**Kick-off: powered ankle-foot prosthesis**

People who have lost a leg below the knee also lose the push that the calf gives at every step. We want a motorised ankle, complete with foot, that gives it back. It hangs under the prosthetist's own socket. We sell through orthopaedic workshops, whose technicians must be able to open it and change the foot with hand tools.

- Volume: 150 a year, first for a 26 cm foot.
- Wearer: up to 125 kg. That is 1,230 N on one leg, and 175 N m about the ankle with all the weight on the forefoot.
- Motion: at least 20° each way from upright.
- Push-off: at least 100 N m, and at least 180°/s, at any angle. As the leg rolls over the foot, the ankle must brake up to 175 N m.
- With the battery flat or out, the ankle must not go limp. It should still hold 175 N m.
- A day's use: 12 hours at a mean of 4.1 W. The workshops' chargers are for 22.2 V packs. The wearer changes the battery without tools.
- Top connection: the usual male pyramid for a four-screw receiver, 17.5 mm across the flats at the top, 12 mm high, flanks at 8°, on a 44 mm dome. The foot goes into a size 26 cosmetic shell.
- Room: at most 275 mm from sole to pyramid top. The shank is to go under trousers, so at most 120 mm fore and aft and 85 mm wide.
- Mass with battery: aim for 2.05 kg; 2.5 kg is the limit.
- Environment: rain, sweat and splashes, but no wading.
- It must pass ISO 22675 at the 125 kg level before sale.
- Cost: €5,000 for parts and assembly, and no more than €10,000 for tooling.

Processes and suppliers are open.

---

**1. What a step asks of the ankle**

There are three load cases.
- Roll-over: up to 175 N m, braked.
- Push-off: 100 N m. At 180°/s that is 314 W, so the motor is of the 300 W class.
- Standing: a steady moment for minutes, which should cost no current.

**2. Turning 175 N m into a straight pull**

A gearbox on the ankle axis is the obvious layout. A 300 W motor of this size turns at 19,100 r/min and the ankle at 33 r/min (200°/s), a ratio of about 570. That takes three or four planetary stages, and the last must bear 175 N m right at the ankle.

I use a screw actuator behind the ankle instead. Its lower hinge lies 31.6 mm from the ankle axis, and its upper hinge 103 mm above the lower one as drawn. The lever is 20.7 mm at 25° toe up and 31.4 mm at 25° toe down. The worst pull is 175 N m / 20.7 mm = 8.5 kN.

**3. Motor, gear and screw in one line**

One 5.8:1 planetary stage drives a 10 x 2 planetary roller screw, rated at 18 kN static. With the gear at 90 % and the screw at an estimated 82 %:

- Peak: 0.432 N m x 5.8 x 0.9 x 0.82 x 2π / 2 mm = 5.8 kN, or 120 N m at the shortest lever.
- Rated: 0.167 N m gives 2.2 kN, or 46 N m.
- Speed: 19,100 / 5.8 x 2 mm = 110 mm/s, or 200°/s at the longest lever.

A four-point bearing (14 kN static axial) takes the screw's thrust into the trunnion housing, so none reaches the gear. In stance the foot back-drives the screw and the motor brakes it. Braking may take the same 40 A as driving. With an estimated 72 % backwards that holds 10.9 kN; 30 A would hold 8.2 kN, too little at 25° toe up.

The push-off works in series with the carbon keel. A separate spring would add length and mass for something the foot already does.

**4. Standing with no power**

Shorting the windings brakes only while the motor turns, so a standing wearer would slowly sink. A spring-applied brake on the motor shaft holds still. 0.5 N m x 5.8 x 2π / 2 mm = 9.1 kN before friction helps, or 189 N m at the shortest lever; 0.4 N m would hold only 151 N m. It sits ahead of the gearing, so it can be 40 mm across and 15 mm long. Toe fully up, the motor above it then clears the frame's top plate by 0.6 mm.

**5. The bones between keel and pyramid**

- **Frame and foot block** are 7075-T6, for mass. The frame's cheeks are 5.5 mm thick at the fork and 12.5 mm just above the ankle.
- **Ankle:** a 12 mm hardened shaft in two PTFE-lined bushes. Each bears (8.5 + 1.2) / 2 = 4.9 kN, or 37 MPa on 11 mm of length, against 140 MPa allowed. They run dry, so the workshop has nothing to grease there.
- **Actuator hinges:** 8 mm pins of hardened 420 in the same kind of bush. Each trunnion pin is held at one end only, and 4.2 kN at 9.5 mm would bend an 8 mm root to about 800 MPa. So it is 10 mm thick in the cheek, for 800 x 0.8³ = 410 MPa. It thins to 8 mm at 4.5 mm from the load, for 800 x 4.5 / 9.5 = 380 MPa.
- **Nut tube and pyramid** are 420 stainless, because sweat reaches both.
- **Ends of travel:** rubber meets first at 25° each way. Toe up, the frame lands on the foot block 1.4° later. Toe down, the tube's collar lands on two horns of the bearing retainer 0.5 mm later, before the nut reaches the end of its thread.

The cyclic test decides the details: the pins, the pyramid's flanks and its waist all have rounded roots.

**6. A battery the wearer can pull out**

Six 18650 cells give 22.2 V x 2.6 Ah = 58 Wh, against 4.1 W x 12 h = 49 Wh. They fill the front of the shin, and the tray is hollowed at the back for the actuator. The front panel leaves with the pack. Squeezing a pad on each side frees it.

**7. Sensors and leads across a moving joint**

- Both ends of the ankle shaft carry screws, so a ring magnet goes round its middle, with the angle sensor potted in the foot below.
- A ribbon from the foot rolls in a free loop ahead of the shaft.
- Motor, Hall and brake leads hang in slack bows, because the actuator rocks about 7°.
- Two strain gauges sit under the pyramid's flange, which bridges a 46 mm recess and bends under the load.
- Drive and control boards hang as a stack under the frame's top plate.

**8. Skin without moulds**

Eleven different nylon pieces would need eleven moulds, which €10,000 doesn't buy. They are printed from PA12 powder, and the outer ones are painted. Foam in the seams and an O-ring between cap and pyramid are there to keep rain off the boards.

**Making, at 150 a year**

- *Foot block, frame:* milled from solid and anodised. Paired bores are cut in line, and inside corners carry cutter radii.
- *Trunnion housing, retainer, motor mount:* turned 7075, then milled. The bearing seat and its thread share one chucking.
- *Nut tube, pyramid:* turned, then milled. The tube starts as hardened and tempered bar; the pyramid is hardened afterwards.
- *Pins, ankle shaft:* turned, hardened and ground. *Pivot rings:* turned.
- *Covers, shells, tray, pads, guide, sensor case:* PA12 powder printing.
- *Plugs, stop pads, stop ring:* laser-cut rubber sheet. *Latch spring:* coiled stainless wire.
- *Boards:* etched and populated; the upper two are varnished, the foot board potted.
- *Bought:* carbon foot, motor, brake, gear kit, roller screw, bearings, bushes, battery pack, connectors and fasteners.

**Assembly**

1. Press the ankle bushes into the foot block, glue on the stop pads, and screw in the potted sensor case.
2. Build the actuator upward from the nut tube: screw and nut, retainer, thrust bearing, locknut, housing, gear, brake, motor.
3. Screw the board stack and the pyramid to the frame.
4. Lower the frame over the block, fit the cable guide, and push the shaft through.
5. Bring in the actuator from the heel, pin it above and below, and plug in its leads.
6. Bolt on keel and heel leaf, then fit the foot cover.
7. Fit pivot rings and rear cover, set on the cap, close the shells round it, stick on the plugs, and click in the battery.

For service, peel off the plugs to reach the shell screws. The foot cover comes off with the foot in place.

**Check against the brief**

- *125 kg, ISO 22675:* to be tested. The actuator's hinge pins are the closest to their limit. At the trunnion, 4.2 kN at 9.5 mm bends the root to about 410 MPa if the frame's bore gives no support. The pins' fatigue with the notch at each root, and the standard's static loads, well above 1,230 N, are to be worked out first.
- *20° each way:* met, 25°.
- *100 N m push-off:* met by calculation, 120 N m at the worst angle. It is a peak; 46 N m is continuous. Above about 100 kg the wearer gets only part of a natural push-off, and on long walks it is trimmed for heat.
- *180°/s:* missed near full toe down when the pack runs low. The motor's own voltage there is 19.4 V at 180°/s, and at 3.2 V a cell the pack gives 19.2 V. At the rated 22.2 V the slowest angle reaches 200°/s under light load; 180°/s together with 100 N m takes 22 A there, with 2.8 V left to drive it: to be worked out from the winding's resistance, then tested.
- *175 N m braked:* met by calculation. At 25° toe up, the worst angle, 30 A would give 170 N m, and 40 A gives 170 x 40 / 30 = 227 N m. It is a peak.
- *175 N m held without power:* met by calculation. The brake alone gives 189 N m at 25° toe up, the worst angle.
- *12 hours, 22.2 V:* met on a new pack's rated energy, with 15 % left. Once ageing has taken that, the pack must be replaced.
- *Tool-free battery, hand-tool service:* met. Two pads free the battery, and four hexagon bolts hold the foot.
- *Pyramid:* met, 17.5 mm across the flats, 12 mm high, flanks at 8°, on a 44 mm dome. *Foot shell:* the carbon foot is about 235 mm long; the fit is to be tested.
- *Room:* met, with 248 of 275 mm height, 106 of 120 mm depth and about 74 of 85 mm width.
- *Mass:* the 2.05 kg aim is missed. The parts add up to about 2.24 kg by estimate, inside the 2.5 kg limit; to be weighed.
- *Rain, sweat and splashes:* to be tested. The ankle shaft is bare case-hardened steel, which rusts: it must become stainless or be plated. The shank is open at the heel, which rules out wading.
- *Cost:* not costed. Printed covers, metal cut from solid and a bought carbon foot save tooling; the €5,000 for parts and assembly needs quotes before release.

Two more points stay open. The thrust bearing's life at 125 kg is estimated at about 3 million steps, so it is a service item, whose interval is still to be set. Neither end stop can absorb the rotor at full speed, so the controller must slow it first; how early has yet to be calculated. By the angle sensor alone, one failed sensor could break the actuator under the wearer. So the controller also counts the stroke by the motor's Hall sensors. Counted from the angle sensor's reading, it would share that sensor's error. So at each switch-on the motor first creeps to the toe-up stop, and the count starts there. The brake stays set until the strain gauges show the foot unloaded for this. The controller slows by whichever shows the stop nearer. When the two disagree, it stops the motor and sets the brake, so the ankle doesn't go limp.

**To do next**

The first two points aren't in the model below yet, and they hold up the release.

1. A faster motor winding, to be worked out: at 3.2 V a cell the pack gives 19.2 V, too little for 180°/s at full toe down. To keep the 120 N m it needs more than 40 A at its peak, which the motor's plug must bear too.
2. An ankle shaft that doesn't rust: hardened stainless steel, or plated.
3. A question to the buyer: will 2.24 kg do?

design.py (build123d, millimetres) builds the pieces and their assembly, and ends with product, the parts list, where each made piece names the folder of its shop programs. Its other words: bodies: what moves as one, the first standing still; joins: how the copies of a body hold; joints: a tree, each at 0 in the pose drawn; after: joints that move first; holds_by: the pair that keeps a setting, or hand, or load; stops: copies that meet at the end of a range; loops: pins that close a linkage; couples: gears, screws, belts and cables; springs: their two ends; cables: drawn only; order: each copy with the way it comes from, and how far; show: about six seconds of the product at work; comes_out: pulls right out; part_of: the larger machine; carries: the load of its use; yearly: how many are made in a year; spec: the ratings, loads, sizes and flows of such a product; drives: what moves each axis; unit: two parts of one bought reducer or screw. Part 1 of 3:

FILE: design.py
"""Powered ankle-foot prosthesis: a carbon foot, one ankle hinge, and a roller-screw actuator with a holding brake that rocks in the shank."""

import math
from bisect import bisect
from functools import cache
from itertools import accumulate

from build123d import *


# ---------------------------------------------------------------- skeleton
# x runs toward the heel. The shank's origin is the ankle axis, the sole's lies on the keel under it, the actuator's is the lower pin.
ANKLE_Z = 60
LEAN = 7  # the shank leans forward so far as drawn
SWING = 25  # each way from upright
SOLE_TILT = 10.5
ANKLE_HEIGHT = 29  # above the keel
LOWER_PIN = (26, -18)  # hinge B in the shank
TRUNNION_Z = 103  # hinge A above hinge B
TRUNNION = (LOWER_PIN[0], LOWER_PIN[1] + TRUNNION_Z)
TOE_UP, TOE_DOWN = SWING - LEAN, SWING + LEAN
LEAD, GEAR_RATIO = 2, 5.8


def turned(point, degrees, about=(0, 0)):
    """A point of a side view, turned anticlockwise about the origin and then set at another place."""
    c, s = math.cos(math.radians(degrees)), math.sin(math.radians(degrees))
    return (about[0] + point[0] * c - point[1] * s, about[1] + point[0] * s + point[1] * c)


def stroke(ankle):
    """How far the nut has run out of the actuator at that ankle angle."""
    return math.dist(turned(LOWER_PIN, -ankle), TRUNNION) - TRUNNION_Z


SHANK = Pos(0, 0, ANKLE_Z) * Rot(0, -LEAN, 0)
SOLE = Pos(0, 0, ANKLE_Z) * Rot(0, -SOLE_TILT, 0) * Pos(0, 0, -ANKLE_HEIGHT)
ACTUATOR = SHANK * Pos(LOWER_PIN[0], 0, LOWER_PIN[1])
ANKLE = (0, ANKLE_HEIGHT)  # in the sole
CRANK = turned(LOWER_PIN, LEAN - SOLE_TILT, ANKLE)  # hinge B in the sole
STOP_TILT = SWING - SOLE_TILT  # the shank against the sole, toe fully up
OVERRUN = 1.4  # the stop pads give so many degrees; then the frame's toe lands on the block and takes the user's weight

# ---------------------------------------------------------------- threads and fits
PITCH = {2: 0.4, 2.5: 0.45, 3: 0.5, 4: 0.7, 5: 0.8, 6: 1, 8: 1.25}
RUN_OUT = 3  # pitches drilled beyond a blind thread
LEAD_IN, RUNNING, PRESSED = 0.4, 0.03, 0.04
CAP_HEADS = {2: (3.8, 1.5), 2.5: (4.5, 2), 3: (5.5, 2.5)}  # ISO 4762: head, key
SUNK_HEADS = {3: (6.72, 2), 5: (11.2, 3)}  # ISO 10642: head, key
HEX_HEADS = {6: (10, 4), 8: (13, 5.3)}  # ISO 4017: across flats, height

# ---------------------------------------------------------------- carbon foot
LEAF_TILT, LEAF_BOLT_X, LEAF_BOLT_Y = 6, -100, 16.5
KEEL_THICK, KEEL_ROOT, HEEL_THICK, LAP, SPLIT = 6, 8, 6, 11, 1
LAP_AT = (LEAF_BOLT_X, LAP * math.sin(math.radians(LEAF_TILT)) + HEEL_THICK * math.cos(math.radians(LEAF_TILT)))
LAP_PLACE = Pos(LAP_AT[0], 0, LAP_AT[1]) * Rot(0, -LEAF_TILT, 0)
KEEL_FLAT = (-52, 34)  # the straight root, in the sole
KEEL_TOE_TOP, KEEL_TOE_UNDER = [(-182, 9.4), (-162, 9), (-141, 9.5)], [(-182, 6.7), (-162, 5.9), (-141, 5.4)]
KEEL_PLAN = [(-180, 0), (-178.5, 7), (-173, 15), (-162, 24), (-141, 31), (-112, 33), (-80, 32.5), (-45, 30.5), (-10, 29.5), (12, 28.5), (24, 24.5), (31, 15), (33.5, 0)]
HEEL_TOP, HEEL_UNDER = [(-56, 11.3), (-34, 12.2), (-17, 11), (0, 8.5), (16, 5.8)], [(-56, 5.5), (-34, 6.5), (-17, 5.7), (0, 3.3), (16, 0.9)]
HEEL_LOW, HEEL_TIP = (32, 4.5), (57, 4.6, 8.1)  # where it stands (x, thickness); its tip (x, under, top)
HEEL_PLAN = [(-112, 30), (-80, 30), (-40, 28.5), (0, 27), (28, 24.5), (43, 17.5), (53, 8.5), (56.5, 0)]
KEEL_SPLIT_END, HEEL_SPLIT_END = -35, -60
HEEL_TIP_R = 4  # each half of the heel is rounded where the split opens
WIDE_WASHER = (6.4, 19, 1.6)
SLEEVE_NUT = (9, 16, 1.5, 10)  # sleeve, flange, its thickness, length; it reaches into the keel and takes the shear
SLEEVE_KEY = (5, 3)  # the hexagon socket in its flange, by which it is held: across flats, deep
ROOT_BOLTS = [(7.5, y) for y in (-14, 14)]

# ---------------------------------------------------------------- foot block and ankle
BLOCK_Y, BLOCK_FRONT, BLOCK_REAR, BLOCK_NOSE_R, DECK_Z = 21.4, -46, 25, 10, 17
BOSS_R, CRANK_R, SHOULDER = 11.5, 7.5, (17, 27)
CREST_R = 13.5  # the crank's back, which bears the actuator's pull, rises in this arc to the shoulder; it stands over the cover's tail, black before the black tube
STOP_R = 13.4  # the stop face, and the frame's land that meets it, lie so far from the axis
SLOT_Y, SLOT_FLOOR, SLOT_END, SLOT_R = 9.2, 15.5, 11.5, 4.5
BASE_POCKET = ((-40, -2), 17, 7.5, 6)  # it lightens the block where the keel doesn't bear: from and to, half width, depth, radius
ROOT_THREAD, COVER_SCREW, COVER_THREAD = 12.5, (-9.3, 13.3), 8
SHAFT_BORE, SHAFT_THREAD = 12, 10
SHAFT_D = SHAFT_BORE - RUNNING
ANKLE_SEAT = 14
ANKLE_BUSH = (SHAFT_BORE, ANKLE_SEAT, 20, 1, 11)  # ISO 3547 flanged bush, as pressed in: bore, outside, the flange that takes the side thrust, its thickness, length under it
MAGNET, MAGNET_FLAT, MAGNET_Y = (12.5, 16, 4), 7.4, 1  # its flat clocks the poles; its near face lies so far beside the sensor's middle
PIN_BORE, LOWER_PIN_LENGTH, LOWER_PIN_ROOT = 8, 42, 0.5
PIN_D = PIN_BORE - RUNNING
CRANK_BORE = PIN_D - 0.03  # the lower pin is pressed into the crank's eyes, and runs only in the bushes between them
PIN_FLAG, FLAG_THREAD = (8.5, 6, 3.5, 2), 6  # the lower pin's flag: to its screw, radius at the pin and at the screw, thickness
FLAG_SCREW = (CRANK[0] - PIN_FLAG[0], CRANK[1])
BUSH_SEAT = 10
BUSH = (PIN_BORE, BUSH_SEAT, 15, 1, 6.5)  # ISO 3547 flanged bush, as pressed in: bore, outside, flange, its thickness, length under it
PAD = (9, 8, 2)
PAD_X, PAD_Y = -12, 16.5
PIVOT_RING, PIVOT_DISH = (5.3, 15, 1.2, 9.4, 11.8, 4), 0.8  # hole, flange, its thickness, cup inside and outside, height; the bright bevel in its mouth

# ---------------------------------------------------------------- sensor case, in the sole
# The foot board, its plug and the end of the foot lead are potted in it, upside down. It stands on the flat floor of the block's channel, which drains at both ends.
CASE_X, CASE_Y, CASE_WALL, CASE_PLAY, CASE_LEDGE = (-24.5, 9.5), 9, 1, 0.2, 0.8
CASE_ROOF = (23.7, -7.5, 20.4)  # over the plug, where it steps down, under the magnet
FOOT_BOARD_X, FOOT_BOARD_Z = (-17, CASE_X[1] - CASE_WALL - CASE_PLAY), 16.5
FOOT_BOARD_Y = CASE_Y - CASE_WALL - CASE_PLAY
CASE_SCREWS, CASE_THREAD = [(-21.3, y) for y in (-5.5, 5.5)], 5

# ---------------------------------------------------------------- shank frame
# It carries 175 N m, a 125 kg user on the forefoot, on its toe or through the actuator.
FRAME_Y, FORK_Y, FORK_R, FORK_LEAD_IN, FORK_ROOT, FRAME_R, CHANNEL_R = 28, 22.5, 11.5, 1, 1, 6.5, 5.2
FRAME_FRONT, FRAME_REAR = 3.2, 37
CALF = [(17, 16, 15), (32, 29, 15), (FRAME_REAR, 68, 20), (FRAME_REAR, 138, 15)]  # the rear edge
NECK_Y, NECK_Z, INSTEP = 15.5, (32, 39.5), (35.5, 9)  # the cheeks thicken inward over the ankle; the toe's corner with them (height, radius)
FORK_WEB = (-16, 10)  # where the fork's front edge meets the toe, and the radius there
BAR_REAR, BAR_UNDER = -3, 15  # the solid toe between the cheeks
LAND_X, TOE_Z, TOE_BROW, TOE_R, TOE_ROOT = (-28, -20), 16.5, (-22, 24.5), 16, 28  # its land, its tip's height, its brow, its corners' radius and their height
TOP_Z, TOP_UNDER, TOP_X, TOP_R = 155, 147.5, (-29, 26), 8
GUSSET = (-26, 136.5, 8)  # under the top plate: its tip, its foot, the radius there
ADAPTER = Pos(sum(TOP_X) / 2, 0, TOP_Z)
SHELL_SCREWS = [(7, 117), (7.5, 48)]
REAR_SCREWS, REAR_TABS = [(22, 102), (4, 23)], (26, 14)  # where bending leaves the cheeks nearly unstressed; the length of the cover's tabs
CHEEK_THREAD = 6.5
TRUNNION_FLANGE, TRUNNION_PCD, TRUNNION_REACH, TRUNNION_ROOT = (23, 2), 16.5, 13, 1
TRUNNION_BORE, TRUNNION_STEP = 10, (5, 0.6)  # the pin is thicker in the cheek; so far under its flange it thins to the bush's bore, with that radius
ADAPTER_SCREWS = [(x, y) for x in (-21, 21) for y in (-19, 19)]
ADAPTER_THREAD = 9.5
RELIEF = (46, 1)  # the adapter's flange bridges it as a diaphragm, which the whole load bends
GAUGE, GAUGE_Y = (7, 7, 0.4), 18  # its two strain gauges lie left and right, where the walking moment leaves no strain
GAUGE_WAY, GAUGE_WAY_D = (-6.5, 0), 8  # the hole for their leads and plug
POSTS, POST_WELL = [(-8.5, -10.5), (-8.5, 7.5), (-22, 0)], (5, 4)  # the screws of the board stack go in from above
SPACER, SPACER_STUD = (2.5, 5, 11), 4.5  # thread, across flats, length

# ---------------------------------------------------------------- foot lead
# A ribbon, potted on the foot and clamped on the shank, rolls in a free loop ahead of the shaft.
RIBBON, RIBBON_GROOVE = (0.6, 4.2), (0.4, 5)  # thick, wide; the clamp's groove squeezes it
GUIDE_Y, GUIDE_HUB, GUIDE_RIM, GUIDE_NOSE = 7.9, 7.7, 9.3, -10
GUIDE_FLANGE, GUIDE_SCREWS, GUIDE_THREAD = (3, 10, 26), [(y, 21) for y in (-6, 6)], 6.5  # thick, half width, top
GUIDE_BEND, GUIDE_SLOT = 3, 1
RIBBON_X, CLIP_Z, CLIP = 8.5, (104, 58), (7, 6, 1.2)  # long, high, wall

# ---------------------------------------------------------------- leads of motor and brake
PHASE_LEAD, THIN_LEAD, LEAD_OFF = 2, 2, 2.4  # their diameters, and how far their middles stand off the cheeks' outer faces
PHASE_PITCH = 2.4  # the three phase leads run one above another
PHASE_CLIP, HALL_CLIP, BRAKE_CLIP = (21, 128), (14, 131), (23, 126)

# ---------------------------------------------------------------- pyramid adapter: the standard male pyramid for a four-screw receiver
FLANGE = (54, 50, 70, 4.5)  # long, wide, across its corners, thick
WAIST_D, WAIST_R = 38, 1.25  # the groove over the flange ends in a full radius
WAIST_TOP = FLANGE[3] + 2 * WAIST_R
HOLLOW = (28, 13, 3)  # under the dome: diameter, depth, radius
DOME_D, DOME_BASE, DOME_TOP, DOME_TOP_D, DOME_R = 44, 13.2, 21, 25, 30
SEAL, SEAL_GROOVE = (41, 2), (41.4, 8.2, 11)  # the O-ring against the cap; its groove (root, from, to)
PYRAMID_TOP, PYRAMID_FLATS, PYRAMID_FLANK = 33, 17.5, 8
PYRAMID_CORNERS, PYRAMID_NECK, PYRAMID_EDGE, PYRAMID_BLEND = 22, 17, 2, 1.5  # the cone that rounds its corners, and the radii at its top and foot
FLANK_EDGE, FLANK_FOOT = 1, 0.8  # the radius along each flank's top; its blend starts so far above the dome

# ---------------------------------------------------------------- actuator; heights are above hinge B
TUBE_HALF, TUBE_D, COLLAR_D, COLLAR_Z = 8, 21.5, 30, (28.5, 32.5, 38.5)
TUBE_BORE, TUBE_FLOOR, FLAT_ROOT, SLEEVE_D, SLEEVE_TOP = 11.2, 7, 1.5, 27, 68
NUT_THREAD, NUT_Z, NUT_THREAD_Z = (24, 1), (34, 65), (36, 45)  # the nut of a 10 x 2 planetary roller screw
SCREW_D, SCREW_TIP, SCREW_COLLAR, JOURNAL = 10.5, 25, (19, 2), (15, 1)
THRUST, THRUST_Z = (15, 22, 28, 35, 11), 85.5  # QJ 202: bore, the shoulders of inner and outer ring, outside, width
THRUST_TOP = THRUST_Z + THRUST[4]
LOCKNUT = (25, 8, 21)  # ZM 15: outside, height, the face that bears
JOURNAL_TOP = THRUST_TOP + LOCKNUT[1]
DRIVE_HEX, HEX_PLAY = (6, 8), 0.05  # the socket in the screw's end (across flats, deep), in which the gear's carrier floats
STOP_RING = (SLEEVE_D + 0.6, 34.6, 2)  # bore and outside are those of the retainer's skirt
RING_Z = round(COLLAR_Z[2] - stroke(-TOE_DOWN), 1)
SKIRT_Z = RING_Z + STOP_RING[2]
RING_GIVE = 0.5  # the stop ring gives so far; then the collar lands on the retainer's horns, before the nut reaches the end of its thread
HORN_D, HORN_GAP, HORN_PLAY, HORN_Z = 31.6, 18, 0.3, RING_Z + RING_GIVE  # a lip on the skirt's end, slotted for the stop ring's two tongues
WIPER, WIPER_GROOVE = (SLEEVE_D, 1.5), (29.5, SKIRT_Z + 0.8, SKIRT_Z + 2.8)  # the O-ring on the sleeve; its groove (root, from, to)
RETAINER_THREAD, RETAINER_MOUTH = (36, 1, 7), 29.5  # diameter, pitch, length
SPANNER = (32, 77)  # across the retainer's flats, and where they end
HOUSING_D, HOUSING_Z, HOUSING_BORE, VENT = 40, (78, 118), 26.5, (2, 107)
EAR_D, EAR_Y, EAR_Z = 46, 21.3, (TRUNNION_Z - 8, TRUNNION_Z + 8)
GEAR = (28, 8.5, 25.2, 5.25)  # outside, height, the pitch circles of ring and sun
GEAR_LUGS, LUG_PLAY = (33, 4, 3, 30), 0.1  # two lugs on its ring take the torque in slots of the housing: over both, wide, high, bearing
GEAR_Z, SUN_HUB = HOUSING_Z[1] - GEAR[1], (6.4, 13.5)  # diameter, top
BRAKE, BRAKE_DISC = (40, 15, 11, 34), (28, 12.5, 14, 8)  # diameter, height, that of its magnet, screw circle; the disc's diameter, from, to, its hub
BRAKE_SCREWS, BRAKE_THREAD = [turned((BRAKE[3] / 2, 0), 60 + 120 * k) for k in range(3)], 7
BRAKE_OUTLET = (-45, 4, 3)  # where its lead leaves: bearing, height, size
MOUNT_D, MOUNT_BORE, MOUNT_PLATE, MOUNT_SCREW_Z, MOUNT_SLOT = 43.5, 40.5, 3, 115, 4
MOUNT_SCREWS = [Pos(0, 0, MOUNT_SCREW_Z) * Rot(0, 0, 120 * k) * Rot(0, 90, 0) for k in range(3)]
MOTOR, MOTOR_PILOT, MOTOR_SHAFT = (42.8, 26.7, 4, 22), (12, 2), (4, 19, 3.5)  # diameter, length, flange, screw circle; diameter, height; diameter, length, over its flat
MOTOR_Z = HOUSING_Z[1] + BRAKE[1] + 1 + MOUNT_PLATE
MOTOR_SCREWS = [turned((MOTOR[3] / 2, 0), 60 + 120 * k) for k in range(3)]
MOTOR_CASE, MOTOR_ROTOR = (1.5, 3.5), (22, 12, 0.4)  # wall, lid; the rotor's diameter, length and air gap
LEAD_BLOCK = (24.5, 6, 8)  # rear, half width, height

# ---------------------------------------------------------------- skin of the shank
WALL, SEAM, SEAM_Y = 2, 0.25, 0.2  # each shell ends so far from the middle
# height, front, rear, length and fullness of the round front, length of the round back
SHIN_ROWS = [(-16, -39.5, 51, 13, 2.5, 34), (12, -43, 51, 15, 2.6, 34), (43, -45.5, 51.5, 24, 3, 33), (73, -46.7, 54, 36, 3.3, 31),
             (107, -47.3, 58.3, 44, 3.5, 28), (136, -47.3, 58.3, 45, 3.5, 27), (166, -47, 57.5, 45, 3.5, 27)]
BACK_FULLNESS = 2.5
FLANK_Y, FLANK_RISE = 33.4, 0.04  # the flat flank round the pivot
CREASE_Z, SCOOP, SCOOP_AT, SCOOP_BLEND = 61.5, 4.4, 9, 7  # a crease at 45 degrees, above which the shell falls in
RIM_Z, RIM_SLOPE, RIM_CHAMFER, LEDGE = 151.8, -0.055, (1.6, 2.5), (4.2, 2.5)
LOWER_EDGE = [(-46, 16), (-42, 11.7), (-36.6, 7.2), (-30, 2.3), (-20, -4.9), (-9.5, -10.5), (-1.5, -12.7), (6, -11.6), (11, -7.3), (13.1, -1.5), (12.6, 6),
              (10.4, 15), (9.6, 27), (11.7, 39.3), (16.3, 51.7), (22.4, 63.5), (30, 77.5), (38.3, 91.3), (46.7, 104), (52, 110.7), (60, 118)]
PANEL_EDGE = [(-52, 137.3, 0), (-31.2, 131.3, 5), (-26.6, 98.6, 200), (-21.9, 71.3, 100), (-17, 47, 9), (-33.5, 29.2, 60), (-43.8, 17.7, 0), (-52, 17.7, 0)]
PAD_EDGE = [(-21.6, 72, 0), (-29.2, 54.7, 8), (-25.1, 36.5, 0), (-10, 36.5, 0), (-10, 72, 0)]
GRIP_FIRST, GRIP_STEP, GRIP_RUN, GRIP = (-22.9, 60.4), (-1.25, -1.4), (2.1, -11.8), (0.7, 0.5)
GRIP_DOT = (1, 1)  # a dot at the head of each groove: diameter, depth
PLUG_D, PLUG_THICK, PLUG_PLAY, PLUG_WALL = (10, 8), 1.5, 0.2, 1.2
SILL, SILL_RIB = (-31, 26.5), ((-33, -4), 28.6, 19.5)  # they back the lip under the battery against knocks
SHELL_PLUG_Y, SHELL_SEAT_Y, WELL_D, PIVOT_HOLE = (34.7, 35.3), 29.6, 6.2, 12.4
SHELL_LAP, LAP_Z = (3, 1), ((138, 146), (119, 143))  # the right shell's tongue behind the seam (half width, thickness), in front and behind
STRIP, STRIP_FITTED, STRIP_LIP = (1.5, 2), 1.4, 0.8  # the foam in the seams: wide, thick; as squeezed; the lip of skin that hides it
STRIP_Z, SEAM_FLOOR = (74, 153), SEAM_Y - STRIP_FITTED  # the seams are sealed above the release pads
CAP_Z, CAP_INSET, CAP_BACK, CAP_WALL = 161.4, 6, 3.5, 1.6
CAP_LEAD_IN = (0.7, 2)  # under its bore, for the O-ring: wide, long
CAP_CONE = [(29, CAP_Z), (25.7, 164), (23.1, 167.5)]
REAR_INSET, REAR_WALL, REAR_LAP, REAR_SEAT_Y = 2.3, 1.8, 2.5, 31.4
REAR_EDGE = [(11.8, 6.6), (13.7, 6.6), (17.5, 13.3), (21.3, 18.2), (25.6, 21.5), (31.2, 24.6), (36, 27), (42.7, 29.8), (52, 32.5)]
REAR_RIBS = [(4, [(20.5, 14), (19.8, 31), (21.2, 44.5), (24.6, 56.6), (30.5, 70.6), (37.8, 84.4), (46.5, 98.5)], [(24.4, 17), (25.1, 33), (26.2, 45), (29, 56), (34.4, 68.5), (40.9, 81.4), (48.5, 94.5)]),
             (3, [(29.5, 21), (30.4, 35.2), (32.2, 46), (35.8, 56.3), (41, 66.6), (46, 75)], [(33.2, 23), (33.9, 34.7), (35.9, 44.3), (39.3, 53), (42.5, 59), (45, 63)])]
RIB_GROOVE = (0.7, 0.5)

# ---------------------------------------------------------------- foot cover, in the sole
COVER_Y, COVER_WALL, COVER_NOSE, COVER_FULLNESS = 30.2, 1.8, 18, 2.4
COVER_ROWS = [(-2, -53.6), (5, -52.9), (17, -48.8), (28, -43.5), (39, -37.5), (50, -30.5)]  # height, front
COVER_FOOT, COVER_TAIL, COVER_TAIL_R, COVER_EYE_R = 1.6, (20.6, 10), 8.4, 11
COVER_TOP = [(18.9, 19.9), (13.5, 24.8)]
COVER_HOOD = [(-12, 37), (-26, 37), (-34, 46), (-60, 46)]
COVER_SEAT_Y = 24.5

# ---------------------------------------------------------------- battery
CELL_R, CELL_PITCH, CELL_X, PACK_Z = 9.45, 18.4, -24.4, (43, 112)
CELLS = [(CELL_X + CELL_PITCH * k, y) for k in (0, 1) for y in (-16, 16)] + [(CELL_X + CELL_PITCH * k, 0) for k in (-0.5, 0.5)]
PACK_PLAY, BOX_WALL = 0.25, 1.2
BOX_Z = (PACK_Z[0] - PACK_PLAY - BOX_WALL, PACK_Z[1] + PACK_PLAY + BOX_WALL)
BOX_Y = CELLS[1][1] + CELL_R + PACK_PLAY + BOX_WALL
RAIL_PLAY, RAIL_RAMP, TRAY_EDGE = 0.2, (7, 2.5), 1.1  # the shelves' lead-in (long, deep), and the chamfer that meets it
LOW_SHELF, TOP_SHELF, SHELF_THICK, SIDE_RAILS = (-21, 1.5, 20), (-27, 2.7, 22), 1.6, (80, 104)  # from, to, inner edge
BATTERY_STOPS, STOP_RIB = (52, 92), (23.2, 8)  # ribs on the tray that butt on the frame's cheeks: their heights; inner edge, length
TRAY_LUG = (3.3, 2)
FOOT_Z = SILL[1] + RAIL_PLAY  # the lower lugs are feet that stand on the sill
TRAY_SCREWS = [(y * side, z) for y, z in ((18, 116.2), (19.5, FOOT_Z + TRAY_LUG[0])) for side in (-1, 1)]
# Each pad's stem runs across the whole battery in a lane of its own, with the spring between the two.
STEM_LANES, SPRING_LANE, STEM_Z, STEM_TIP, STEM_PLAY = ((-37.6, -34), (-28.4, -24.65)), (-33.7, -28.7), (33.8, 39.8), 21.5, 0.25
LATCH_Y, LATCH_TRAVEL, LATCH_FLOOR = 24.2, 2.2, 31
STEM_HEAD = (11, 14, 1.2)  # from, to, how far it stands out above and below
LATCH_PLATE, PLATE_X, PLATE_TOP, BARB_X, BARB_Y, BARB_Z = (29.4, 30.7), (-28, -22), 48, (-20, -14), 32.4, (31, 37.2)
CATCH_X, CATCH_Y, CATCH_LEAD_IN = (-23.5, -20.25), 31, (2.2, 1.4)
SPRING = (0.5, 4.8, 22, 28, 16)  # wire, outside, fitted, free, active coils
LATCH_AT = (sum(SPRING_LANE) / 2, sum(STEM_Z) / 2)
CONTACT_X, CONTACT_Y, CONTACT_Z, CONTACT_GAP = (-41, -34, -28), 8.5, (115.3, 121.8), 0.5  # the battery's socket and the board's blades
BLADE_Y = [2.54 * k for k in range(-2, 3)]
PACK_LEADS, LEAD_SLOT = (-3.8, 0, 3.8), (-39, 5.2)  # they slide in with pack and socket, along a slot in the roof (its end, half width)

# ---------------------------------------------------------------- boards
BOARD = 1.6
CONTROL_Z = TOP_UNDER - SPACER[2] - BOARD
DRIVE_Z = CONTROL_Z - SPACER[2] - BOARD
BOARD_EDGE = [(-4, -27), (-4, 27), (-34, 27), (-42, 17), (-42, -17), (-34, -27)]
FOOT_BOARD_EDGE = [(FOOT_BOARD_X[end], side * FOOT_BOARD_Y) for end, side in ((1, -1), (1, 1), (0, 1), (0, -1))]
STACK_AT, STACK_ROWS = (-15, -3), 7  # the header between the boards
STACK = (5.08, 2.54 * STACK_ROWS, 2.5)
# sockets: the middle of the mouth, and the number of poles. Those of motor and brake lie at the drive board's sides; three lie ahead of the top plate, open from above.
MOTOR_SOCKET, BRAKE_SOCKET = (-23.8, 16, 3), (-23.5, -23, 2)
HALL_SOCKET, LOAD_SOCKET, LINK_SOCKET, FOOT_SOCKET = (-36, -12, 6), (-36, -1, 4), (-36, 11, 7), (-13, 0, 7)
MR30 = (6.5, 11.5, 5.2, 6)  # its shroud: deep, wide, high, what the plug stands out
MR30_PINS = (13.2, 3.5, 1.8)  # behind its mouth, pitch, their holes
GH = (4.05, 1.25, 4.25, 2.5)  # deep, pitch, high, what the plug stands out


# ================================================================ outlines and skins
def rounded(corners):
    """A face from corners (x, y, radius)."""
    face = Face(Wire.make_polygon([c[:2] for c in corners]))
    for x, y, radius in corners:
        if radius:
            face = face.fillet_2d(radius, [face.vertices().sort_by_distance((x, y, 0))[0]])
    return face if face.normal_at().Z > 0 else -face


def tangent(centre, radius, point, side):
    """Where a line from the point touches the circle."""
    away = math.degrees(math.atan2(point[1] - centre[1], point[0] - centre[0]))
    return turned((radius, 0), away + side * math.degrees(math.acos(radius / math.dist(centre, point))), centre)


def curved(curve, corners):
    """A face bounded by a smooth curve and by straight lines on through the corners."""
    chain = [curve[-1], *corners, curve[0]]
    face = Face(Wire([Edge.make_spline([Vector(*p) for p in curve]), *(Edge.make_line(a, b) for a, b in zip(chain, chain[1:]))]))
    return face if face.normal_at().Z > 0 else -face


def across(face, y0=-50, y1=50):
    """A side view drawn through from y0 to y1."""
    return Solid.extrude(Pos(0, y0, 0) * (Plane.XZ * face.face()), (0, y1 - y0, 0))


def brick(x, y, z):
    """A box between the least and the greatest value on each axis."""
    return Solid.make_box(*(max(v) - min(v) for v in (x, y, z)), Plane((min(x), min(y), min(z))))


def flank(y, side=-1):
    """The plane at that distance from the middle, facing outward; its x is that of a side view."""
    return Plane((0, side * y, 0), x_dir=(1, 0, 0), z_dir=(0, side, 0))


def on_flank(points, y, sides=(-1, 1)):
    """Places for holes at points of a side view, on both flanks."""
    return [flank(y, side).location * Pos(x, -side * z) for side in sides for x, z in points]


def along(rows, at):
    """The row at any height, on a smooth curve through the rows."""
    k, last = min(max(bisect([r[0] for r in rows], at) - 1, 0), len(rows) - 2), len(rows) - 1
    rate = lambda i, c: (rows[min(i + 1, last)][c] - rows[max(i - 1, 0)][c]) / (rows[min(i + 1, last)][0] - rows[max(i - 1, 0)][0])
    a, b = rows[k], rows[k + 1]
    h, t = b[0] - a[0], (at - a[0]) / (b[0] - a[0])
    return [(1 + 2 * t) * (1 - t) ** 2 * a[c] + t * (1 - t) ** 2 * h * rate(k, c) + t * t * (3 - 2 * t) * b[c] + t * t * (t - 1) * h * rate(k + 1, c) for c in range(1, len(a))]


def spaced(points, count):
    """So many even steps along a line of points."""
    run = [0, *accumulate(math.dist(a, b) for a, b in zip(points, points[1:]))]
    spots = [(min(bisect(run, s), len(run) - 1) - 1, s) for s in (run[-1] * k / count for k in range(count + 1))]
    return [tuple(p + (q - p) * (s - run[i]) / (run[i + 1] - run[i]) for p, q in zip(points[i], points[i + 1])) for i, s in spots]


def quarter(fullness):
    """A quarter of a rounded end: how far in from the tip, and how far out from the middle, both from 0 to 1."""
    return [(1 - abs(math.cos(t)) ** (2 / fullness), math.sin(t) ** (2 / fullness)) for t in (math.pi * k / 400 for k in range(201))]


def shin_section(z, inset, slope=0.0, back=0.0, smooth=False):
    """The shank's outline at a height, so far inside the skin. smooth: without the stock that the flat flank cuts off."""
    front, rear, nose, fullness, tail = along(SHIN_ROWS, z)
    front, rear, nose, tail = front + inset, rear - inset - back, nose - inset, tail - inset
    step = lambda d: SCOOP / (1 + math.exp((SCOOP_AT - d) / SCOOP_BLEND))
    fall = lambda x: step((z - CREASE_Z - x) / math.sqrt(2)) - step(0)
    width = lambda x: FLANK_Y + FLANK_RISE * z - inset - ((fall(x) + math.hypot(fall(x), 0.3)) / 2 if smooth else fall(x))
    shape = [(front + nose * i, o) for i, o in quarter(fullness)]
    shape += [(front + nose + (rear - tail - front - nose) * k / 40, 1) for k in range(1, 40)]
    shape += [(rear - tail * i, o) for i, o in quarter(BACK_FULLNESS)[::-1]]
    half = spaced([(x, width(x) * o) for x, o in shape], 22)
    loop = half + [(x, -y) for x, y in half[-2:0:-1]]
    points = [Vector(x, y, z + slope * x) for x, y in loop[9:] + loop[:9]]
    return Wire([Edge.make_spline(points, periodic=True, parameters=list(range(len(points) + 1)))])


@cache
def shin(inset=0.0, smooth=False):
    """The shank as one solid, so far inside its skin."""
    low, high, count = SHIN_ROWS[0][0] - inset, SHIN_ROWS[-1][0] + inset, 16
    body = Solid.make_loft([shin_section(low + (high - low) * k / count, inset, smooth=smooth) for k in range(count + 1)])
    if smooth:
        return body
    wedge = lambda side: Face(Wire.make_polygon([(-70, side * y, z) for y, z in ((FLANK_Y - inset - 30 * FLANK_RISE, -30), (FLANK_Y - inset + 130 * FLANK_RISE, 130), (60, 130), (60, -30))]))
    return body.cut(*(Solid.extrude(wedge(side), (140, 0, 0)) for side in (-1, 1))).solid()


@cache
def shin_wall():
    return shin().cut(shin(WALL)).solid()


def rim_band(*levels):
    """A solid along the sloping rim, through levels (height above the rim, inset)."""
    return Solid.make_loft([shin_section(RIM_Z, inset, RIM_SLOPE).moved(Pos(0, 0, up)) for up, inset in levels], ruled=True)


def above_rim(up):
    return across(rounded([(-70, RIM_Z + up - 70 * RIM_SLOPE, 0), (70, RIM_Z + up + 70 * RIM_SLOPE, 0), (70, 190, 0), (-70, 190, 0)]))


@cache
def panel_outline(grow):
    return Face(rounded(PANEL_EDGE).outer_wire().offset_2d(grow, Kind.INTERSECTION))


@cache
def nose(inset=0.0):
    """The foot cover as one solid, so far inside its skin."""
    length, half = COVER_NOSE - inset, COVER_Y - inset
    bow = spaced([(length * i, half * o) for i, o in quarter(COVER_FULLNESS)], 8)
    bow = [(x, -y) for x, y in bow[:0:-1]] + bow
    sections = []
    for z in (COVER_ROWS[0][0] - inset + (COVER_ROWS[-1][0] - COVER_ROWS[0][0] + 2 * inset) * k / 6 for k in range(7)):
        points = [Vector(along(COVER_ROWS, z)[0] + inset * 1.1 + x, y, z) for x, y in bow]
        chain = [points[-1], Vector(40 + inset, half, z), Vector(40 + inset, -half, z), points[0]]
        sections.append(Wire([Edge.make_spline(points, [(-1, 0, 0), (1, 0, 0)], scale=False), *(Edge.make_line(a, b) for a, b in zip(chain, chain[1:]))]))
    return Solid.make_loft(sections)


@cache
def pack_outline(grow):
    """The room round the six cells, seen from above; between the rear two it is hollowed for the actuator."""
    radius, middle = CELL_R + grow, Vector(TRUNNION[0], 0)
    front, corner, rear = (Vector(*CELLS[k]) for k in (4, 1, 3))
    slant, side, hollow = (corner - front).normalized().rotate(Axis.Z, 90) * radius, Vector(0, radius), (middle - rear).length - radius
    crest = rear + (middle - rear).normalized() * radius
    with BuildSketch() as outline:
        with BuildLine():
            RadiusArc(front - Vector(radius, 0), front + slant, radius)
            Line(front + slant, corner + slant)
            RadiusArc(corner + slant, corner + side, radius)
            Line(corner + side, rear + side)
            RadiusArc(rear + side, crest, radius)
            RadiusArc(crest, middle - Vector(hollow, 0), -hollow)
            mirror(about=Plane.XZ)
        make_face()
    return outline.face()


@cache
def battery_box():
    """The case round the pack, before it is parted between panel and tray."""
    with BuildPart() as box:
        with BuildSketch(Plane.XY.offset(BOX_Z[0])):
            add(pack_outline(PACK_PLAY + BOX_WALL))
        extrude(amount=BOX_Z[1] - BOX_Z[0])
    return box.part


def pack_room():
    return Solid.extrude(Pos(0, 0, PACK_Z[0] - PACK_PLAY) * pack_outline(PACK_PLAY), (0, 0, PACK_Z[1] - PACK_Z[0] + 2 * PACK_PLAY))


def ring_profile(bore, outside, length, edge=0.0):
    """Half the section of a plain ring, with a lead-in at both ends of its bore."""
    inside = [(bore / 2 + edge, length), (bore / 2, length - edge), (bore / 2, edge), (bore / 2 + edge, 0)] if edge else [(bore / 2, length), (bore / 2, 0)]
    return [(outside / 2, 0), (outside / 2, length), *inside]


def revolved(profile):
    with BuildPart() as body:
        with BuildSketch(Plane.XZ):
            Polygon(*profile, align=None)
        revolve(axis=Axis.Z)
    return body.part


def blind_thread(d, depth):
    """A blind tapped hole down from z = 0: the thread, and the core hole beyond it."""
    core, end = round(d - PITCH[d], 2) / 2, depth + RUN_OUT * PITCH[d]
    return revolved([(0, 0), (d / 2, 0), (d / 2, -depth), (core, -depth), (core, -end), (0, -end)])


def mouth(d, edge=LEAD_IN):
    """The lead-in of a bore at z = 0."""
    return revolved([(0, 0), (d / 2 + edge, 0), (d / 2, -edge), (0, -edge)])


def hex_key(size, top, depth):
    with BuildPart() as key:
        with BuildSketch(Plane.XY.offset(top)):
            RegularPolygon(size / 2, 6, major_radius=False)
        extrude(amount=-depth)
    return key.part


# ================================================================ foot
def leaf_plan(edge, closed):
    """A leaf seen from above, from its half outline."""
    half = [Vector(*p) for p in edge]
    other = [Vector(p.X, -p.Y) for p in half]
    start = (0, 1) if closed else (1, 0)
    sides = [Edge.make_spline(half, [start, (0, -1)], scale=False), Edge.make_spline(other, [(start[0], -start[1]), (0, 1)], scale=False)]
    return Face(Wire(sides if closed else [*sides, Edge.make_line(half[0], other[0])]))


def make_keel_leaf():
    lap = lambda x, z: turned((x, z), LEAF_TILT, LAP_AT)
    root = lambda x, z: turned((x, z - ANKLE_HEIGHT), SOLE_TILT, (0, ANKLE_Z))
    lap_way, root_way = turned((1, 0), LEAF_TILT), turned((1, 0), SOLE_TILT)
    with BuildPart() as leaf:
        with BuildSketch(Plane.XZ):
            with BuildLine():
                for toe, up, down in ((KEEL_TOE_TOP, KEEL_THICK, 0), (KEEL_TOE_UNDER, 0, -KEEL_ROOT)):
                    Spline(*toe, lap(-LAP, up), tangents=[(1, -0.04), lap_way], tangent_scalars=(1, 1))
                    Line(lap(-LAP, up), lap(LAP, up))
                    Spline(lap(LAP, up), root(KEEL_FLAT[0], down), tangents=[lap_way, root_way], tangent_scalars=(1, 1))
                    Line(root(KEEL_FLAT[0], down), root(KEEL_FLAT[1], down))
                Line(KEEL_TOE_TOP[0], KEEL_TOE_UNDER[0])
                Line(root(KEEL_FLAT[1], 0), root(KEEL_FLAT[1], -KEEL_ROOT))
            make_face()
        extrude(amount=40, both=True)
        add(Solid.extrude(leaf_plan(KEEL_PLAN, True), (0, 0, 50)), mode=Mode.INTERSECT)
        add(brick((-190, KEEL_SPLIT_END), (-SPLIT / 2, SPLIT / 2), (0, 50)), mode=Mode.SUBTRACT)
        with Locations(*(LAP_PLACE * Pos(0, y, 0) * Rot(180, 0, 0) for y in (-LEAF_BOLT_Y, LEAF_BOLT_Y))):
            CounterBoreHole(3.3, SLEEVE_NUT[0] / 2 + 0.05, SLEEVE_NUT[3] - HEEL_THICK + 0.4, 10)
        with Locations(*(SOLE * Pos(*p) for p in ROOT_BOLTS)):
            Hole(4.2, 12)
    return leaf.part


def make_heel_leaf():
    lap = lambda x, z: turned((x, z), LEAF_TILT, LAP_AT)
    lap_way = turned((1, 0), LEAF_TILT)
    sleeve, flange, thick, _ = SLEEVE_NUT
    with BuildPart() as leaf:
        with BuildSketch(Plane.XZ):
            with BuildLine():
                for arch, down, low, tip in ((HEEL_TOP, 0, HEEL_LOW[1], HEEL_TIP[2]), (HEEL_UNDER, -HEEL_THICK, 0, HEEL_TIP[1])):
                    Line(lap(-LAP, down), lap(LAP, down))
                    Spline(lap(LAP, down), *arch, (HEEL_LOW[0], low), tangents=[lap_way, (1, 0)], tangent_scalars=(1, 1))
                    TangentArc((HEEL_LOW[0], low), (HEEL_TIP[0], tip), tangent=(1, 0))
                Line(lap(-LAP, 0), lap(-LAP, -HEEL_THICK))
                Line((HEEL_TIP[0], HEEL_TIP[1]), (HEEL_TIP[0], HEEL_TIP[2]))
            make_face()
        extrude(amount=40, both=True)
        with BuildSketch(Plane.XY.offset(-1)) as plan:
            add(leaf_plan(HEEL_PLAN, False))
            with Locations((HEEL_SPLIT_END, 0)):
                Rectangle(200, SPLIT, align=(Align.MIN, Align.CENTER), mode=Mode.SUBTRACT)
            fillet(plan.vertices().group_by(Axis.X)[-1], HEEL_TIP_R)
        extrude(amount=30, dir=(0, 0, 1), mode=Mode.INTERSECT)
        with Locations(*(LAP_PLACE * Pos(0, y, -HEEL_THICK) * Rot(180, 0, 0) for y in (-LEAF_BOLT_Y, LEAF_BOLT_Y))):
            CounterBoreHole(sleeve / 2 + 0.05, flange / 2 + 0.2, thick, 8)
    return leaf.part


def block_profile():
    """The foot block from the side: a flat deck, the stop face, the ankle boss and the crank."""
    stop = lambda x: turned((x, STOP_R), STOP_TILT + OVERRUN, ANKLE)
    heel, brow, tail, crest = (BLOCK_REAR, 0), stop(LAND_X[0] - 2), (CRANK[0] + CRANK_R, CRANK[1]), (CRANK[0] + CRANK_R - CREST_R, CRANK[1])
    back = tangent(crest, CREST_R, SHOULDER, -1)
    with BuildSketch() as profile:
        add(rounded([(BLOCK_FRONT, 0, 0), (*heel, 0), (*tangent(CRANK, CRANK_R, heel, 1), 0), (*tail, 0), (*back, 0), (*SHOULDER, 0),
                     (*tangent(ANKLE, BOSS_R, SHOULDER, 1), 0), (*tangent(ANKLE, BOSS_R, stop(-6), -1), 0), (*stop(-6), 0), (*brow, 1.5), (brow[0] - 2, DECK_Z, SLOT_R), (BLOCK_FRONT, DECK_Z, 0)]))
        with Locations(ANKLE):
            Circle(BOSS_R)
        with Locations(CRANK):
            Circle(CRANK_R)
        with BuildLine():
            RadiusArc(tail, back, -CREST_R)
            Line(back, tail)
        make_face()
    return profile.face()


def base_pocket():
    (start, end), half, _, radius = BASE_POCKET
    return rounded([(start, -half, radius), (end, -half, radius), (end, half, radius), (start, half, radius)])


def make_foot_block():
    with BuildPart() as block:
        with BuildSketch(Plane.XZ):
            add(block_profile())
        extrude(amount=BLOCK_Y, both=True)
        fillet(block.edges().filter_by(Axis.Z).group_by(Axis.X)[0], BLOCK_NOSE_R)
        add(brick((BLOCK_FRONT - 1, 40), (-SLOT_Y, SLOT_Y), (SLOT_FLOOR, 50)), mode=Mode.SUBTRACT)
        with BuildSketch():  # the fork for the nut tube
            add(rounded([(SLOT_END, -SLOT_Y, SLOT_R), (40, -SLOT_Y, 0), (40, SLOT_Y, 0), (SLOT_END, SLOT_Y, SLOT_R)]))
        extrude(amount=SLOT_FLOOR, mode=Mode.SUBTRACT)
        with BuildSketch():
            add(base_pocket())
        extrude(amount=BASE_POCKET[2], mode=Mode.SUBTRACT)
        for point, d in ((ANKLE, ANKLE_SEAT), (CRANK, CRANK_BORE)):
            with Locations(*on_flank([point], 0, [-1])):
                Hole(d / 2, 30)
            with Locations(*on_flank([point], BLOCK_Y)):
                add(mouth(d), mode=Mode.SUBTRACT)
        with Locations(*on_flank([COVER_SCREW], BLOCK_Y)):
            add(blind_thread(3, COVER_THREAD), mode=Mode.SUBTRACT)
        with Locations(*(Pos(*p, SLOT_FLOOR) for p in CASE_SCREWS)):
            add(blind_thread(2, CASE_THREAD), mode=Mode.SUBTRACT)
        with Locations(*(Pos(*p) * Rot(180, 0, 0) for p in ROOT_BOLTS)):
            add(blind_thread(8, ROOT_THREAD), mode=Mode.SUBTRACT)
        with Locations(*on_flank([FLAG_SCREW], BLOCK_Y, [-1])):
            add(blind_thread(3, FLAG_THREAD), mode=Mode.SUBTRACT)
    return block.part


FOOT_BOARD_TOP = FOOT_BOARD_Z + BOARD
FOOT_LEAD_Z = FOOT_BOARD_TOP + GH[2] / 2

def case_well():
    """What is filled with resin last: the well round the board, and the slot in which the foot lead leaves."""
    return [brick((FOOT_BOARD_X[0] - CASE_PLAY, CASE_X[1] - CASE_WALL), (CASE_WALL - CASE_Y, CASE_Y - CASE_WALL), (SLOT_FLOOR, FOOT_BOARD_TOP)),
            brick((CASE_X[0], FOOT_BOARD_X[0]), (-RIBBON_GROOVE[1] / 2, RIBBON_GROOVE[1] / 2), (SLOT_FLOOR, FOOT_LEAD_Z + RIBBON[0]))]


def make_sensor_case():
    (front, rear), (high, step, low), room = CASE_X, CASE_ROOF, FOOT_BOARD_Y - CASE_LEDGE
    with BuildPart() as case:
        with BuildSketch(Plane.XZ):
            add(rounded([(front, SLOT_FLOOR, 0), (rear, SLOT_FLOOR, 0), (rear, low, 0.5), (step, low, 0), (step, high, 1), (front, high, 0.5)]))
        extrude(amount=CASE_Y, both=True)
        add(case_well(), mode=Mode.SUBTRACT)
        with BuildSketch(Plane.XZ):  # room for the board's parts, inside the ledge that it lies on
            Polygon((FOOT_BOARD_X[0] - CASE_PLAY, FOOT_BOARD_TOP), (rear - CASE_WALL, FOOT_BOARD_TOP), (rear - CASE_WALL, low - CASE_WALL), (step - CASE_WALL, low - CASE_WALL),
                    (step - CASE_WALL, high - CASE_WALL), (FOOT_BOARD_X[0] - CASE_PLAY, high - CASE_WALL), align=None)
        extrude(amount=room, both=True, mode=Mode.SUBTRACT)
        with Locations(*((*p, high) for p in CASE_SCREWS)):
            Hole(1.2)
    return case.part


def make_potting():
    """The resin fills the whole case; among the board's small parts it is left undrawn."""
    (thick, wide), (deep, across_socket, high, out), port, room = RIBBON, gh(FOOT_SOCKET[2]), FOOT_SOCKET[0], FOOT_BOARD_Y - CASE_LEDGE
    with BuildPart() as resin:
        add(case_well())
        add(brick((FOOT_BOARD_X[0] - CASE_PLAY, CASE_ROOF[1] - CASE_WALL), (-room, room), (FOOT_BOARD_TOP, CASE_ROOF[0] - CASE_WALL)))
        add(brick((port - out, port + deep), (-across_socket / 2, across_socket / 2), (FOOT_BOARD_TOP, FOOT_BOARD_TOP + high)), mode=Mode.SUBTRACT)
        add(brick(FOOT_BOARD_X, (-FOOT_BOARD_Y, FOOT_BOARD_Y), (FOOT_BOARD_Z, FOOT_BOARD_TOP)), mode=Mode.SUBTRACT)
        add(brick((CASE_X[0], port), (-wide / 2, wide / 2), (FOOT_LEAD_Z - thick / 2, FOOT_LEAD_Z + thick / 2)), mode=Mode.SUBTRACT)
    return resin.part


def make_foot_cover():
    under, crest = (COVER_TAIL[0], COVER_FOOT), turned((COVER_TAIL_R, 0), 52, COVER_TAIL)
    with BuildSketch() as side:
        with BuildLine():
            Polyline(*COVER_HOOD, (COVER_HOOD[-1][0], COVER_FOOT), under)
            ThreePointArc(under, (COVER_TAIL[0] + COVER_TAIL_R, COVER_TAIL[1]), crest)
            Spline(crest, *COVER_TOP, turned((COVER_EYE_R, 0), 20, ANKLE))
            Line(turned((COVER_EYE_R, 0), 20, ANKLE), COVER_HOOD[0])
        make_face()
        with Locations(ANKLE):
            Circle(COVER_EYE_R)
    with BuildPart() as cover:
        add(nose())
        add(nose(COVER_WALL), mode=Mode.SUBTRACT)
        add(across(side.sketch), mode=Mode.INTERSECT)
        with Locations(*on_flank([COVER_SCREW], BLOCK_Y)):
            Cylinder(PLUG_D[0] / 2 + PLUG_WALL, COVER_Y - 1 - BLOCK_Y, align=(Align.CENTER, Align.CENTER, Align.MIN))
        with Locations(*on_flank([COVER_SCREW], COVER_Y)):
            CounterBoreHole(1.7, WELL_D / 2, COVER_Y - COVER_SEAT_Y, 10)
            Hole(PLUG_D[0] / 2, PLUG_THICK)
        with Locations(*on_flank([ANKLE], COVER_Y)):
            Hole(PIVOT_RING[1] / 2 + 0.4, 3)
    return cover.part


def make_stop_pad():
    with BuildPart() as pad:
        with BuildSketch():
            RectangleRounded(PAD[0], PAD[1], 1)
        extrude(amount=PAD[2])
    return pad.part


def make_plug(d):
    with BuildPart() as plug:
        with BuildSketch():
            Circle((d - PLUG_PLAY) / 2)
        extrude(amount=PLUG_THICK)
    return plug.part


def make_large_plug():
    return make_plug(PLUG_D[0])


def make_small_plug():
    return make_plug(PLUG_D[1])


# ================================================================ ankle and frame
SHAFT_PROFILE = [(0, -FRAME_Y), (SHAFT_D / 2 - 0.5, -FRAME_Y), (SHAFT_D / 2, 0.5 - FRAME_Y), (SHAFT_D / 2, FRAME_Y - 0.5), (SHAFT_D / 2 - 0.5, FRAME_Y), (0, FRAME_Y)]


def make_ankle_shaft():
    with BuildPart() as shaft:
        add(revolved(SHAFT_PROFILE))
        with Locations(Pos(0, 0, FRAME_Y), Pos(0, 0, -FRAME_Y) * Rot(180, 0, 0)):
            add(blind_thread(5, SHAFT_THREAD), mode=Mode.SUBTRACT)
    return shaft.part


def flanged_pin_profile(flange, thick, reach, root_d=PIN_D, step=0):
    """Half the section of a pin under its flange, before its roots are rounded. Down to a step it may be thicker."""
    shoulder = [(PIN_D / 2, -step), (root_d / 2, -step)] if step else []
    return [(0, -reach), (PIN_D / 2 - 0.6, -reach), (PIN_D / 2, 0.6 - reach), *shoulder, (root_d / 2, 0), (flange / 2, 0), (flange / 2, thick - 0.3), (flange / 2 - 0.3, thick), (0, thick)]


def flanged_pin(flange, thick, reach, root, root_d=PIN_D, step=(0, 0)):
    with BuildPart() as pin:
        add(revolved(flanged_pin_profile(flange, thick, reach, root_d, step[0])))
        for z, radius in ((0, root), (-step[0], step[1])):
            if radius:
                fillet(pin.edges().filter_by_position(Axis.Z, z - 0.01, z + 0.01).filter_by(GeomType.CIRCLE).sort_by(SortBy.RADIUS)[0], radius)
    return pin.part


def flag_outline():
    far, large, small, _ = PIN_FLAG
    lean = math.degrees(math.acos((large - small) / far))
    with BuildSketch() as outline:
        Circle(large)
        with Locations((-far, 0)):
            Circle(small)
        Polygon(*(turned((r, 0), 180 + side * lean, (x, 0)) for r, x, side in ((large, 0, -1), (small, -far, -1), (small, -far, 1), (large, 0, 1))), align=None)
    return outline.face()


FLAG_BLANK = 2 * (PIN_FLAG[0] + PIN_FLAG[2] + 0.5)


def make_lower_pin():
    """It is pressed into the two eyes that bear the load; one screw through its flag keeps it from turning and walking."""
    with BuildPart() as pin:
        add(flanged_pin(FLAG_BLANK, PIN_FLAG[3], LOWER_PIN_LENGTH, LOWER_PIN_ROOT))
        with BuildSketch():
            add(flag_outline())
        extrude(amount=LOWER_PIN_LENGTH + 1, both=True, mode=Mode.INTERSECT)
        with Locations((-PIN_FLAG[0], 0)):
            Hole(1.7)
    return pin.part


def pivot_ring_profile():
    hole, flange, thick, inside, outside, height = PIVOT_RING
    return [(hole / 2, 0), (flange / 2, 0), (flange / 2, thick), (outside / 2, thick), (outside / 2, height - 0.15), (outside / 2 - 0.15, height),
            (inside / 2 + PIVOT_DISH, height), (inside / 2, height - PIVOT_DISH), (inside / 2, thick), (hole / 2, thick)]


def make_pivot_ring():
    return revolved(pivot_ring_profile())


def frame_profile():
    """The shank frame from the side."""
    tip, toe = (LAND_X[0], STOP_R), (FORK_WEB[0], STOP_R)
    with BuildSketch() as profile:
        add(rounded([(*tangent((0, 0), FORK_R, toe, 1), 0), (*tangent((0, 0), FORK_R, CALF[0][:2], -1), 0), *CALF, (TOP_X[1], TOP_Z, 0), (TOP_X[0], TOP_Z, 0), (TOP_X[0], TOP_UNDER, 0),
                     (GUSSET[0], TOP_UNDER, FRAME_R), (FRAME_FRONT, *GUSSET[1:]), (FRAME_FRONT, *INSTEP), (*TOE_BROW, 5), (tip[0], TOE_Z, 1), (*tip, 0), (*toe, FORK_WEB[1])]))
        Circle(FORK_R)
    return profile.face()


def bay_outline(start):
    """The actuator's bay, seen from the heel: open from that height, and narrow between the thick part of the cheeks."""
    half = [(NECK_Y, start, 0), (NECK_Y, NECK_Z[0], CHANNEL_R), (FORK_Y, NECK_Z[1], CHANNEL_R), (FORK_Y, TOP_UNDER, CHANNEL_R)]
    return rounded([*half, *((-y, z, r) for y, z, r in half[::-1])])


def nosed(front, radius, half=FRAME_Y):
    """Seen from above: open toward the heel, with two round corners in front."""
    return rounded([(front, -half, radius), (FRAME_REAR + 9, -half, 0), (FRAME_REAR + 9, half, 0), (front, half, radius)])


def make_shank_frame():
    with BuildPart() as frame:
        with BuildSketch(Plane.XZ):
            add(frame_profile())
        extrude(amount=FRAME_Y, both=True)
        for radius, front, low, high in ((TOP_R, TOP_X[0], GUSSET[1], TOP_Z), (TOE_R, LAND_X[0], -FORK_R, TOE_ROOT)):  # the corners clear the cap and the foot cover
            with BuildSketch(Plane.XY.offset(low)):
                Rectangle(2 * FRAME_REAR, 3 * FRAME_Y)
                add(nosed(front, radius), mode=Mode.SUBTRACT)
            extrude(amount=high - low, mode=Mode.SUBTRACT)
        with BuildSketch(Plane.YZ):  # the fork, with its lead-in
            half = [(FORK_Y + FORK_LEAD_IN + 1, -FORK_R - 1, 0), (FORK_Y, FORK_LEAD_IN - FORK_R, 0), (FORK_Y, STOP_R, FORK_ROOT)]
            add(rounded([*half, *((-y, z, r) for y, z, r in half[::-1])]))
        extrude(amount=40, both=True, mode=Mode.SUBTRACT)
        with BuildSketch(Plane.XY.offset(STOP_R)):  # room for the stop pads
            add(nosed(LAND_X[1], CHANNEL_R, FORK_Y - FORK_ROOT))
        extrude(amount=BAR_UNDER - STOP_R, mode=Mode.SUBTRACT)
        with BuildSketch(Plane.YZ.offset(BAR_REAR)):  # the actuator's bay
            add(bay_outline(0))
        extrude(amount=50, mode=Mode.SUBTRACT)
        with BuildSketch(Plane.YZ.offset(BAR_REAR)):  # it runs on between the gussets
            add(bay_outline(0))
            Rectangle(2 * FRAME_Y, GUSSET[1] * 2 - 20, mode=Mode.SUBTRACT)
        extrude(amount=-30, mode=Mode.SUBTRACT)
        for point, d, edge in (((0, 0), SHAFT_BORE, LEAD_IN), (TRUNNION, TRUNNION_BORE, TRUNNION_ROOT)):
            with Locations(*on_flank([point], 0, [-1])):
                Hole(d / 2, 30)
            with Locations(*on_flank([point], FRAME_Y)):
                add(mouth(d, edge), mode=Mode.SUBTRACT)
        with Locations(*on_flank(CHEEK_SCREWS, FRAME_Y)):
            add(blind_thread(3, CHEEK_THREAD), mode=Mode.SUBTRACT)
        with Locations(*(Pos(BAR_REAR, y, z) * Rot(0, 90, 0) for y, z in GUIDE_SCREWS)):
            add(blind_thread(3, GUIDE_THREAD), mode=Mode.SUBTRACT)
        with Locations(ADAPTER):
            Hole(RELIEF[0] / 2, RELIEF[1])
            with Locations(*ADAPTER_SCREWS):
                add(blind_thread(5, ADAPTER_THREAD), mode=Mode.SUBTRACT)
        with Locations(*((*p, TOP_Z) for p in POSTS)):
            CounterBoreHole(1.45, POST_WELL[0] / 2, POST_WELL[1], TOP_Z - TOP_UNDER + 1)
        with Locations((*GAUGE_WAY, TOP_Z)):
            Hole(GAUGE_WAY_D / 2, TOP_Z - TOP_UNDER + 1)
    return frame.part


TRUNNION_SCREWS = [(TRUNNION[0], TRUNNION[1] + side * TRUNNION_PCD / 2) for side in (-1, 1)]
CHEEK_SCREWS = SHELL_SCREWS + REAR_SCREWS + TRUNNION_SCREWS


def flank_root():
    """Where a flank of the pyramid would meet its floor, which falls away square to it."""
    return turned((0, (DOME_TOP + FLANK_FOOT - PYRAMID_TOP) / math.cos(math.radians(PYRAMID_FLANK))), -PYRAMID_FLANK, (PYRAMID_FLATS / 2, PYRAMID_TOP))


def make_pyramid_adapter():
    (length, width, corners, thick), (root, low, high), (hollow, deep, cove) = FLANGE, SEAL_GROOVE, HOLLOW
    waist = WAIST_D / 2 + WAIST_R
    with BuildPart() as adapter:
        with BuildSketch(Plane.XZ):
            with BuildLine():
                Polyline((DOME_TOP_D / 2, DOME_TOP), (PYRAMID_NECK / 2, DOME_TOP), (PYRAMID_CORNERS / 2, PYRAMID_TOP), (0, PYRAMID_TOP), (0, deep), (hollow / 2, deep), (hollow / 2, 0),
                         (corners / 2, 0), (corners / 2, thick), (waist, thick))
                ThreePointArc((waist, thick), (WAIST_D / 2, thick + WAIST_R), (waist, WAIST_TOP))
                Polyline((waist, WAIST_TOP), (DOME_D / 2, WAIST_TOP), (DOME_D / 2, low), (root / 2, low), (root / 2, high), (DOME_D / 2, high), (DOME_D / 2, DOME_BASE))
                RadiusArc((DOME_D / 2, DOME_BASE), (DOME_TOP_D / 2, DOME_TOP), -DOME_R)
            make_face()
            for corner, radius in (((PYRAMID_CORNERS / 2, PYRAMID_TOP), PYRAMID_EDGE), ((PYRAMID_NECK / 2, DOME_TOP), PYRAMID_BLEND), ((hollow / 2, deep), cove)):
                fillet(vertices().sort_by_distance((*corner, 0))[0], radius)
        revolve(axis=Axis.Z)
        add(brick((-length / 2, length / 2), (-width / 2, width / 2), (0, PYRAMID_TOP)), mode=Mode.INTERSECT)
        far, over = turned((DOME_TOP_D / 2, 0), -PYRAMID_FLANK, flank_root()), PYRAMID_TOP + 1
        facet = rounded([(PYRAMID_FLATS / 2, PYRAMID_TOP, FLANK_EDGE), (*flank_root(), PYRAMID_BLEND), (*far, 0), (far[0], over, 0), (0, over, 0), (0, PYRAMID_TOP, 0)])
        with PolarLocations(0, 4):
            add(across(facet, -20, 20), mode=Mode.SUBTRACT)
        with Locations(*((*p, thick) for p in ADAPTER_SCREWS)):
            CounterSinkHole(2.75, SUNK_HEADS[5][0] / 2, 6, 90)
    return adapter.part


def magnet_outline(grow=0.0):
    with BuildSketch() as outline:
        Circle(MAGNET[1] / 2 + grow)
        with Locations((0, MAGNET_FLAT + grow)):
            Rectangle(MAGNET[1], MAGNET[1], align=(Align.CENTER, Align.MIN), mode=Mode.SUBTRACT)
    return outline.face()


RIBBON_FACE, RIBBON_OUT = BAR_REAR + RIBBON[0] / 2, BAR_UNDER - GUIDE_BEND  # the ribbon's middle on the toe's rear face, and where it leaves the guide
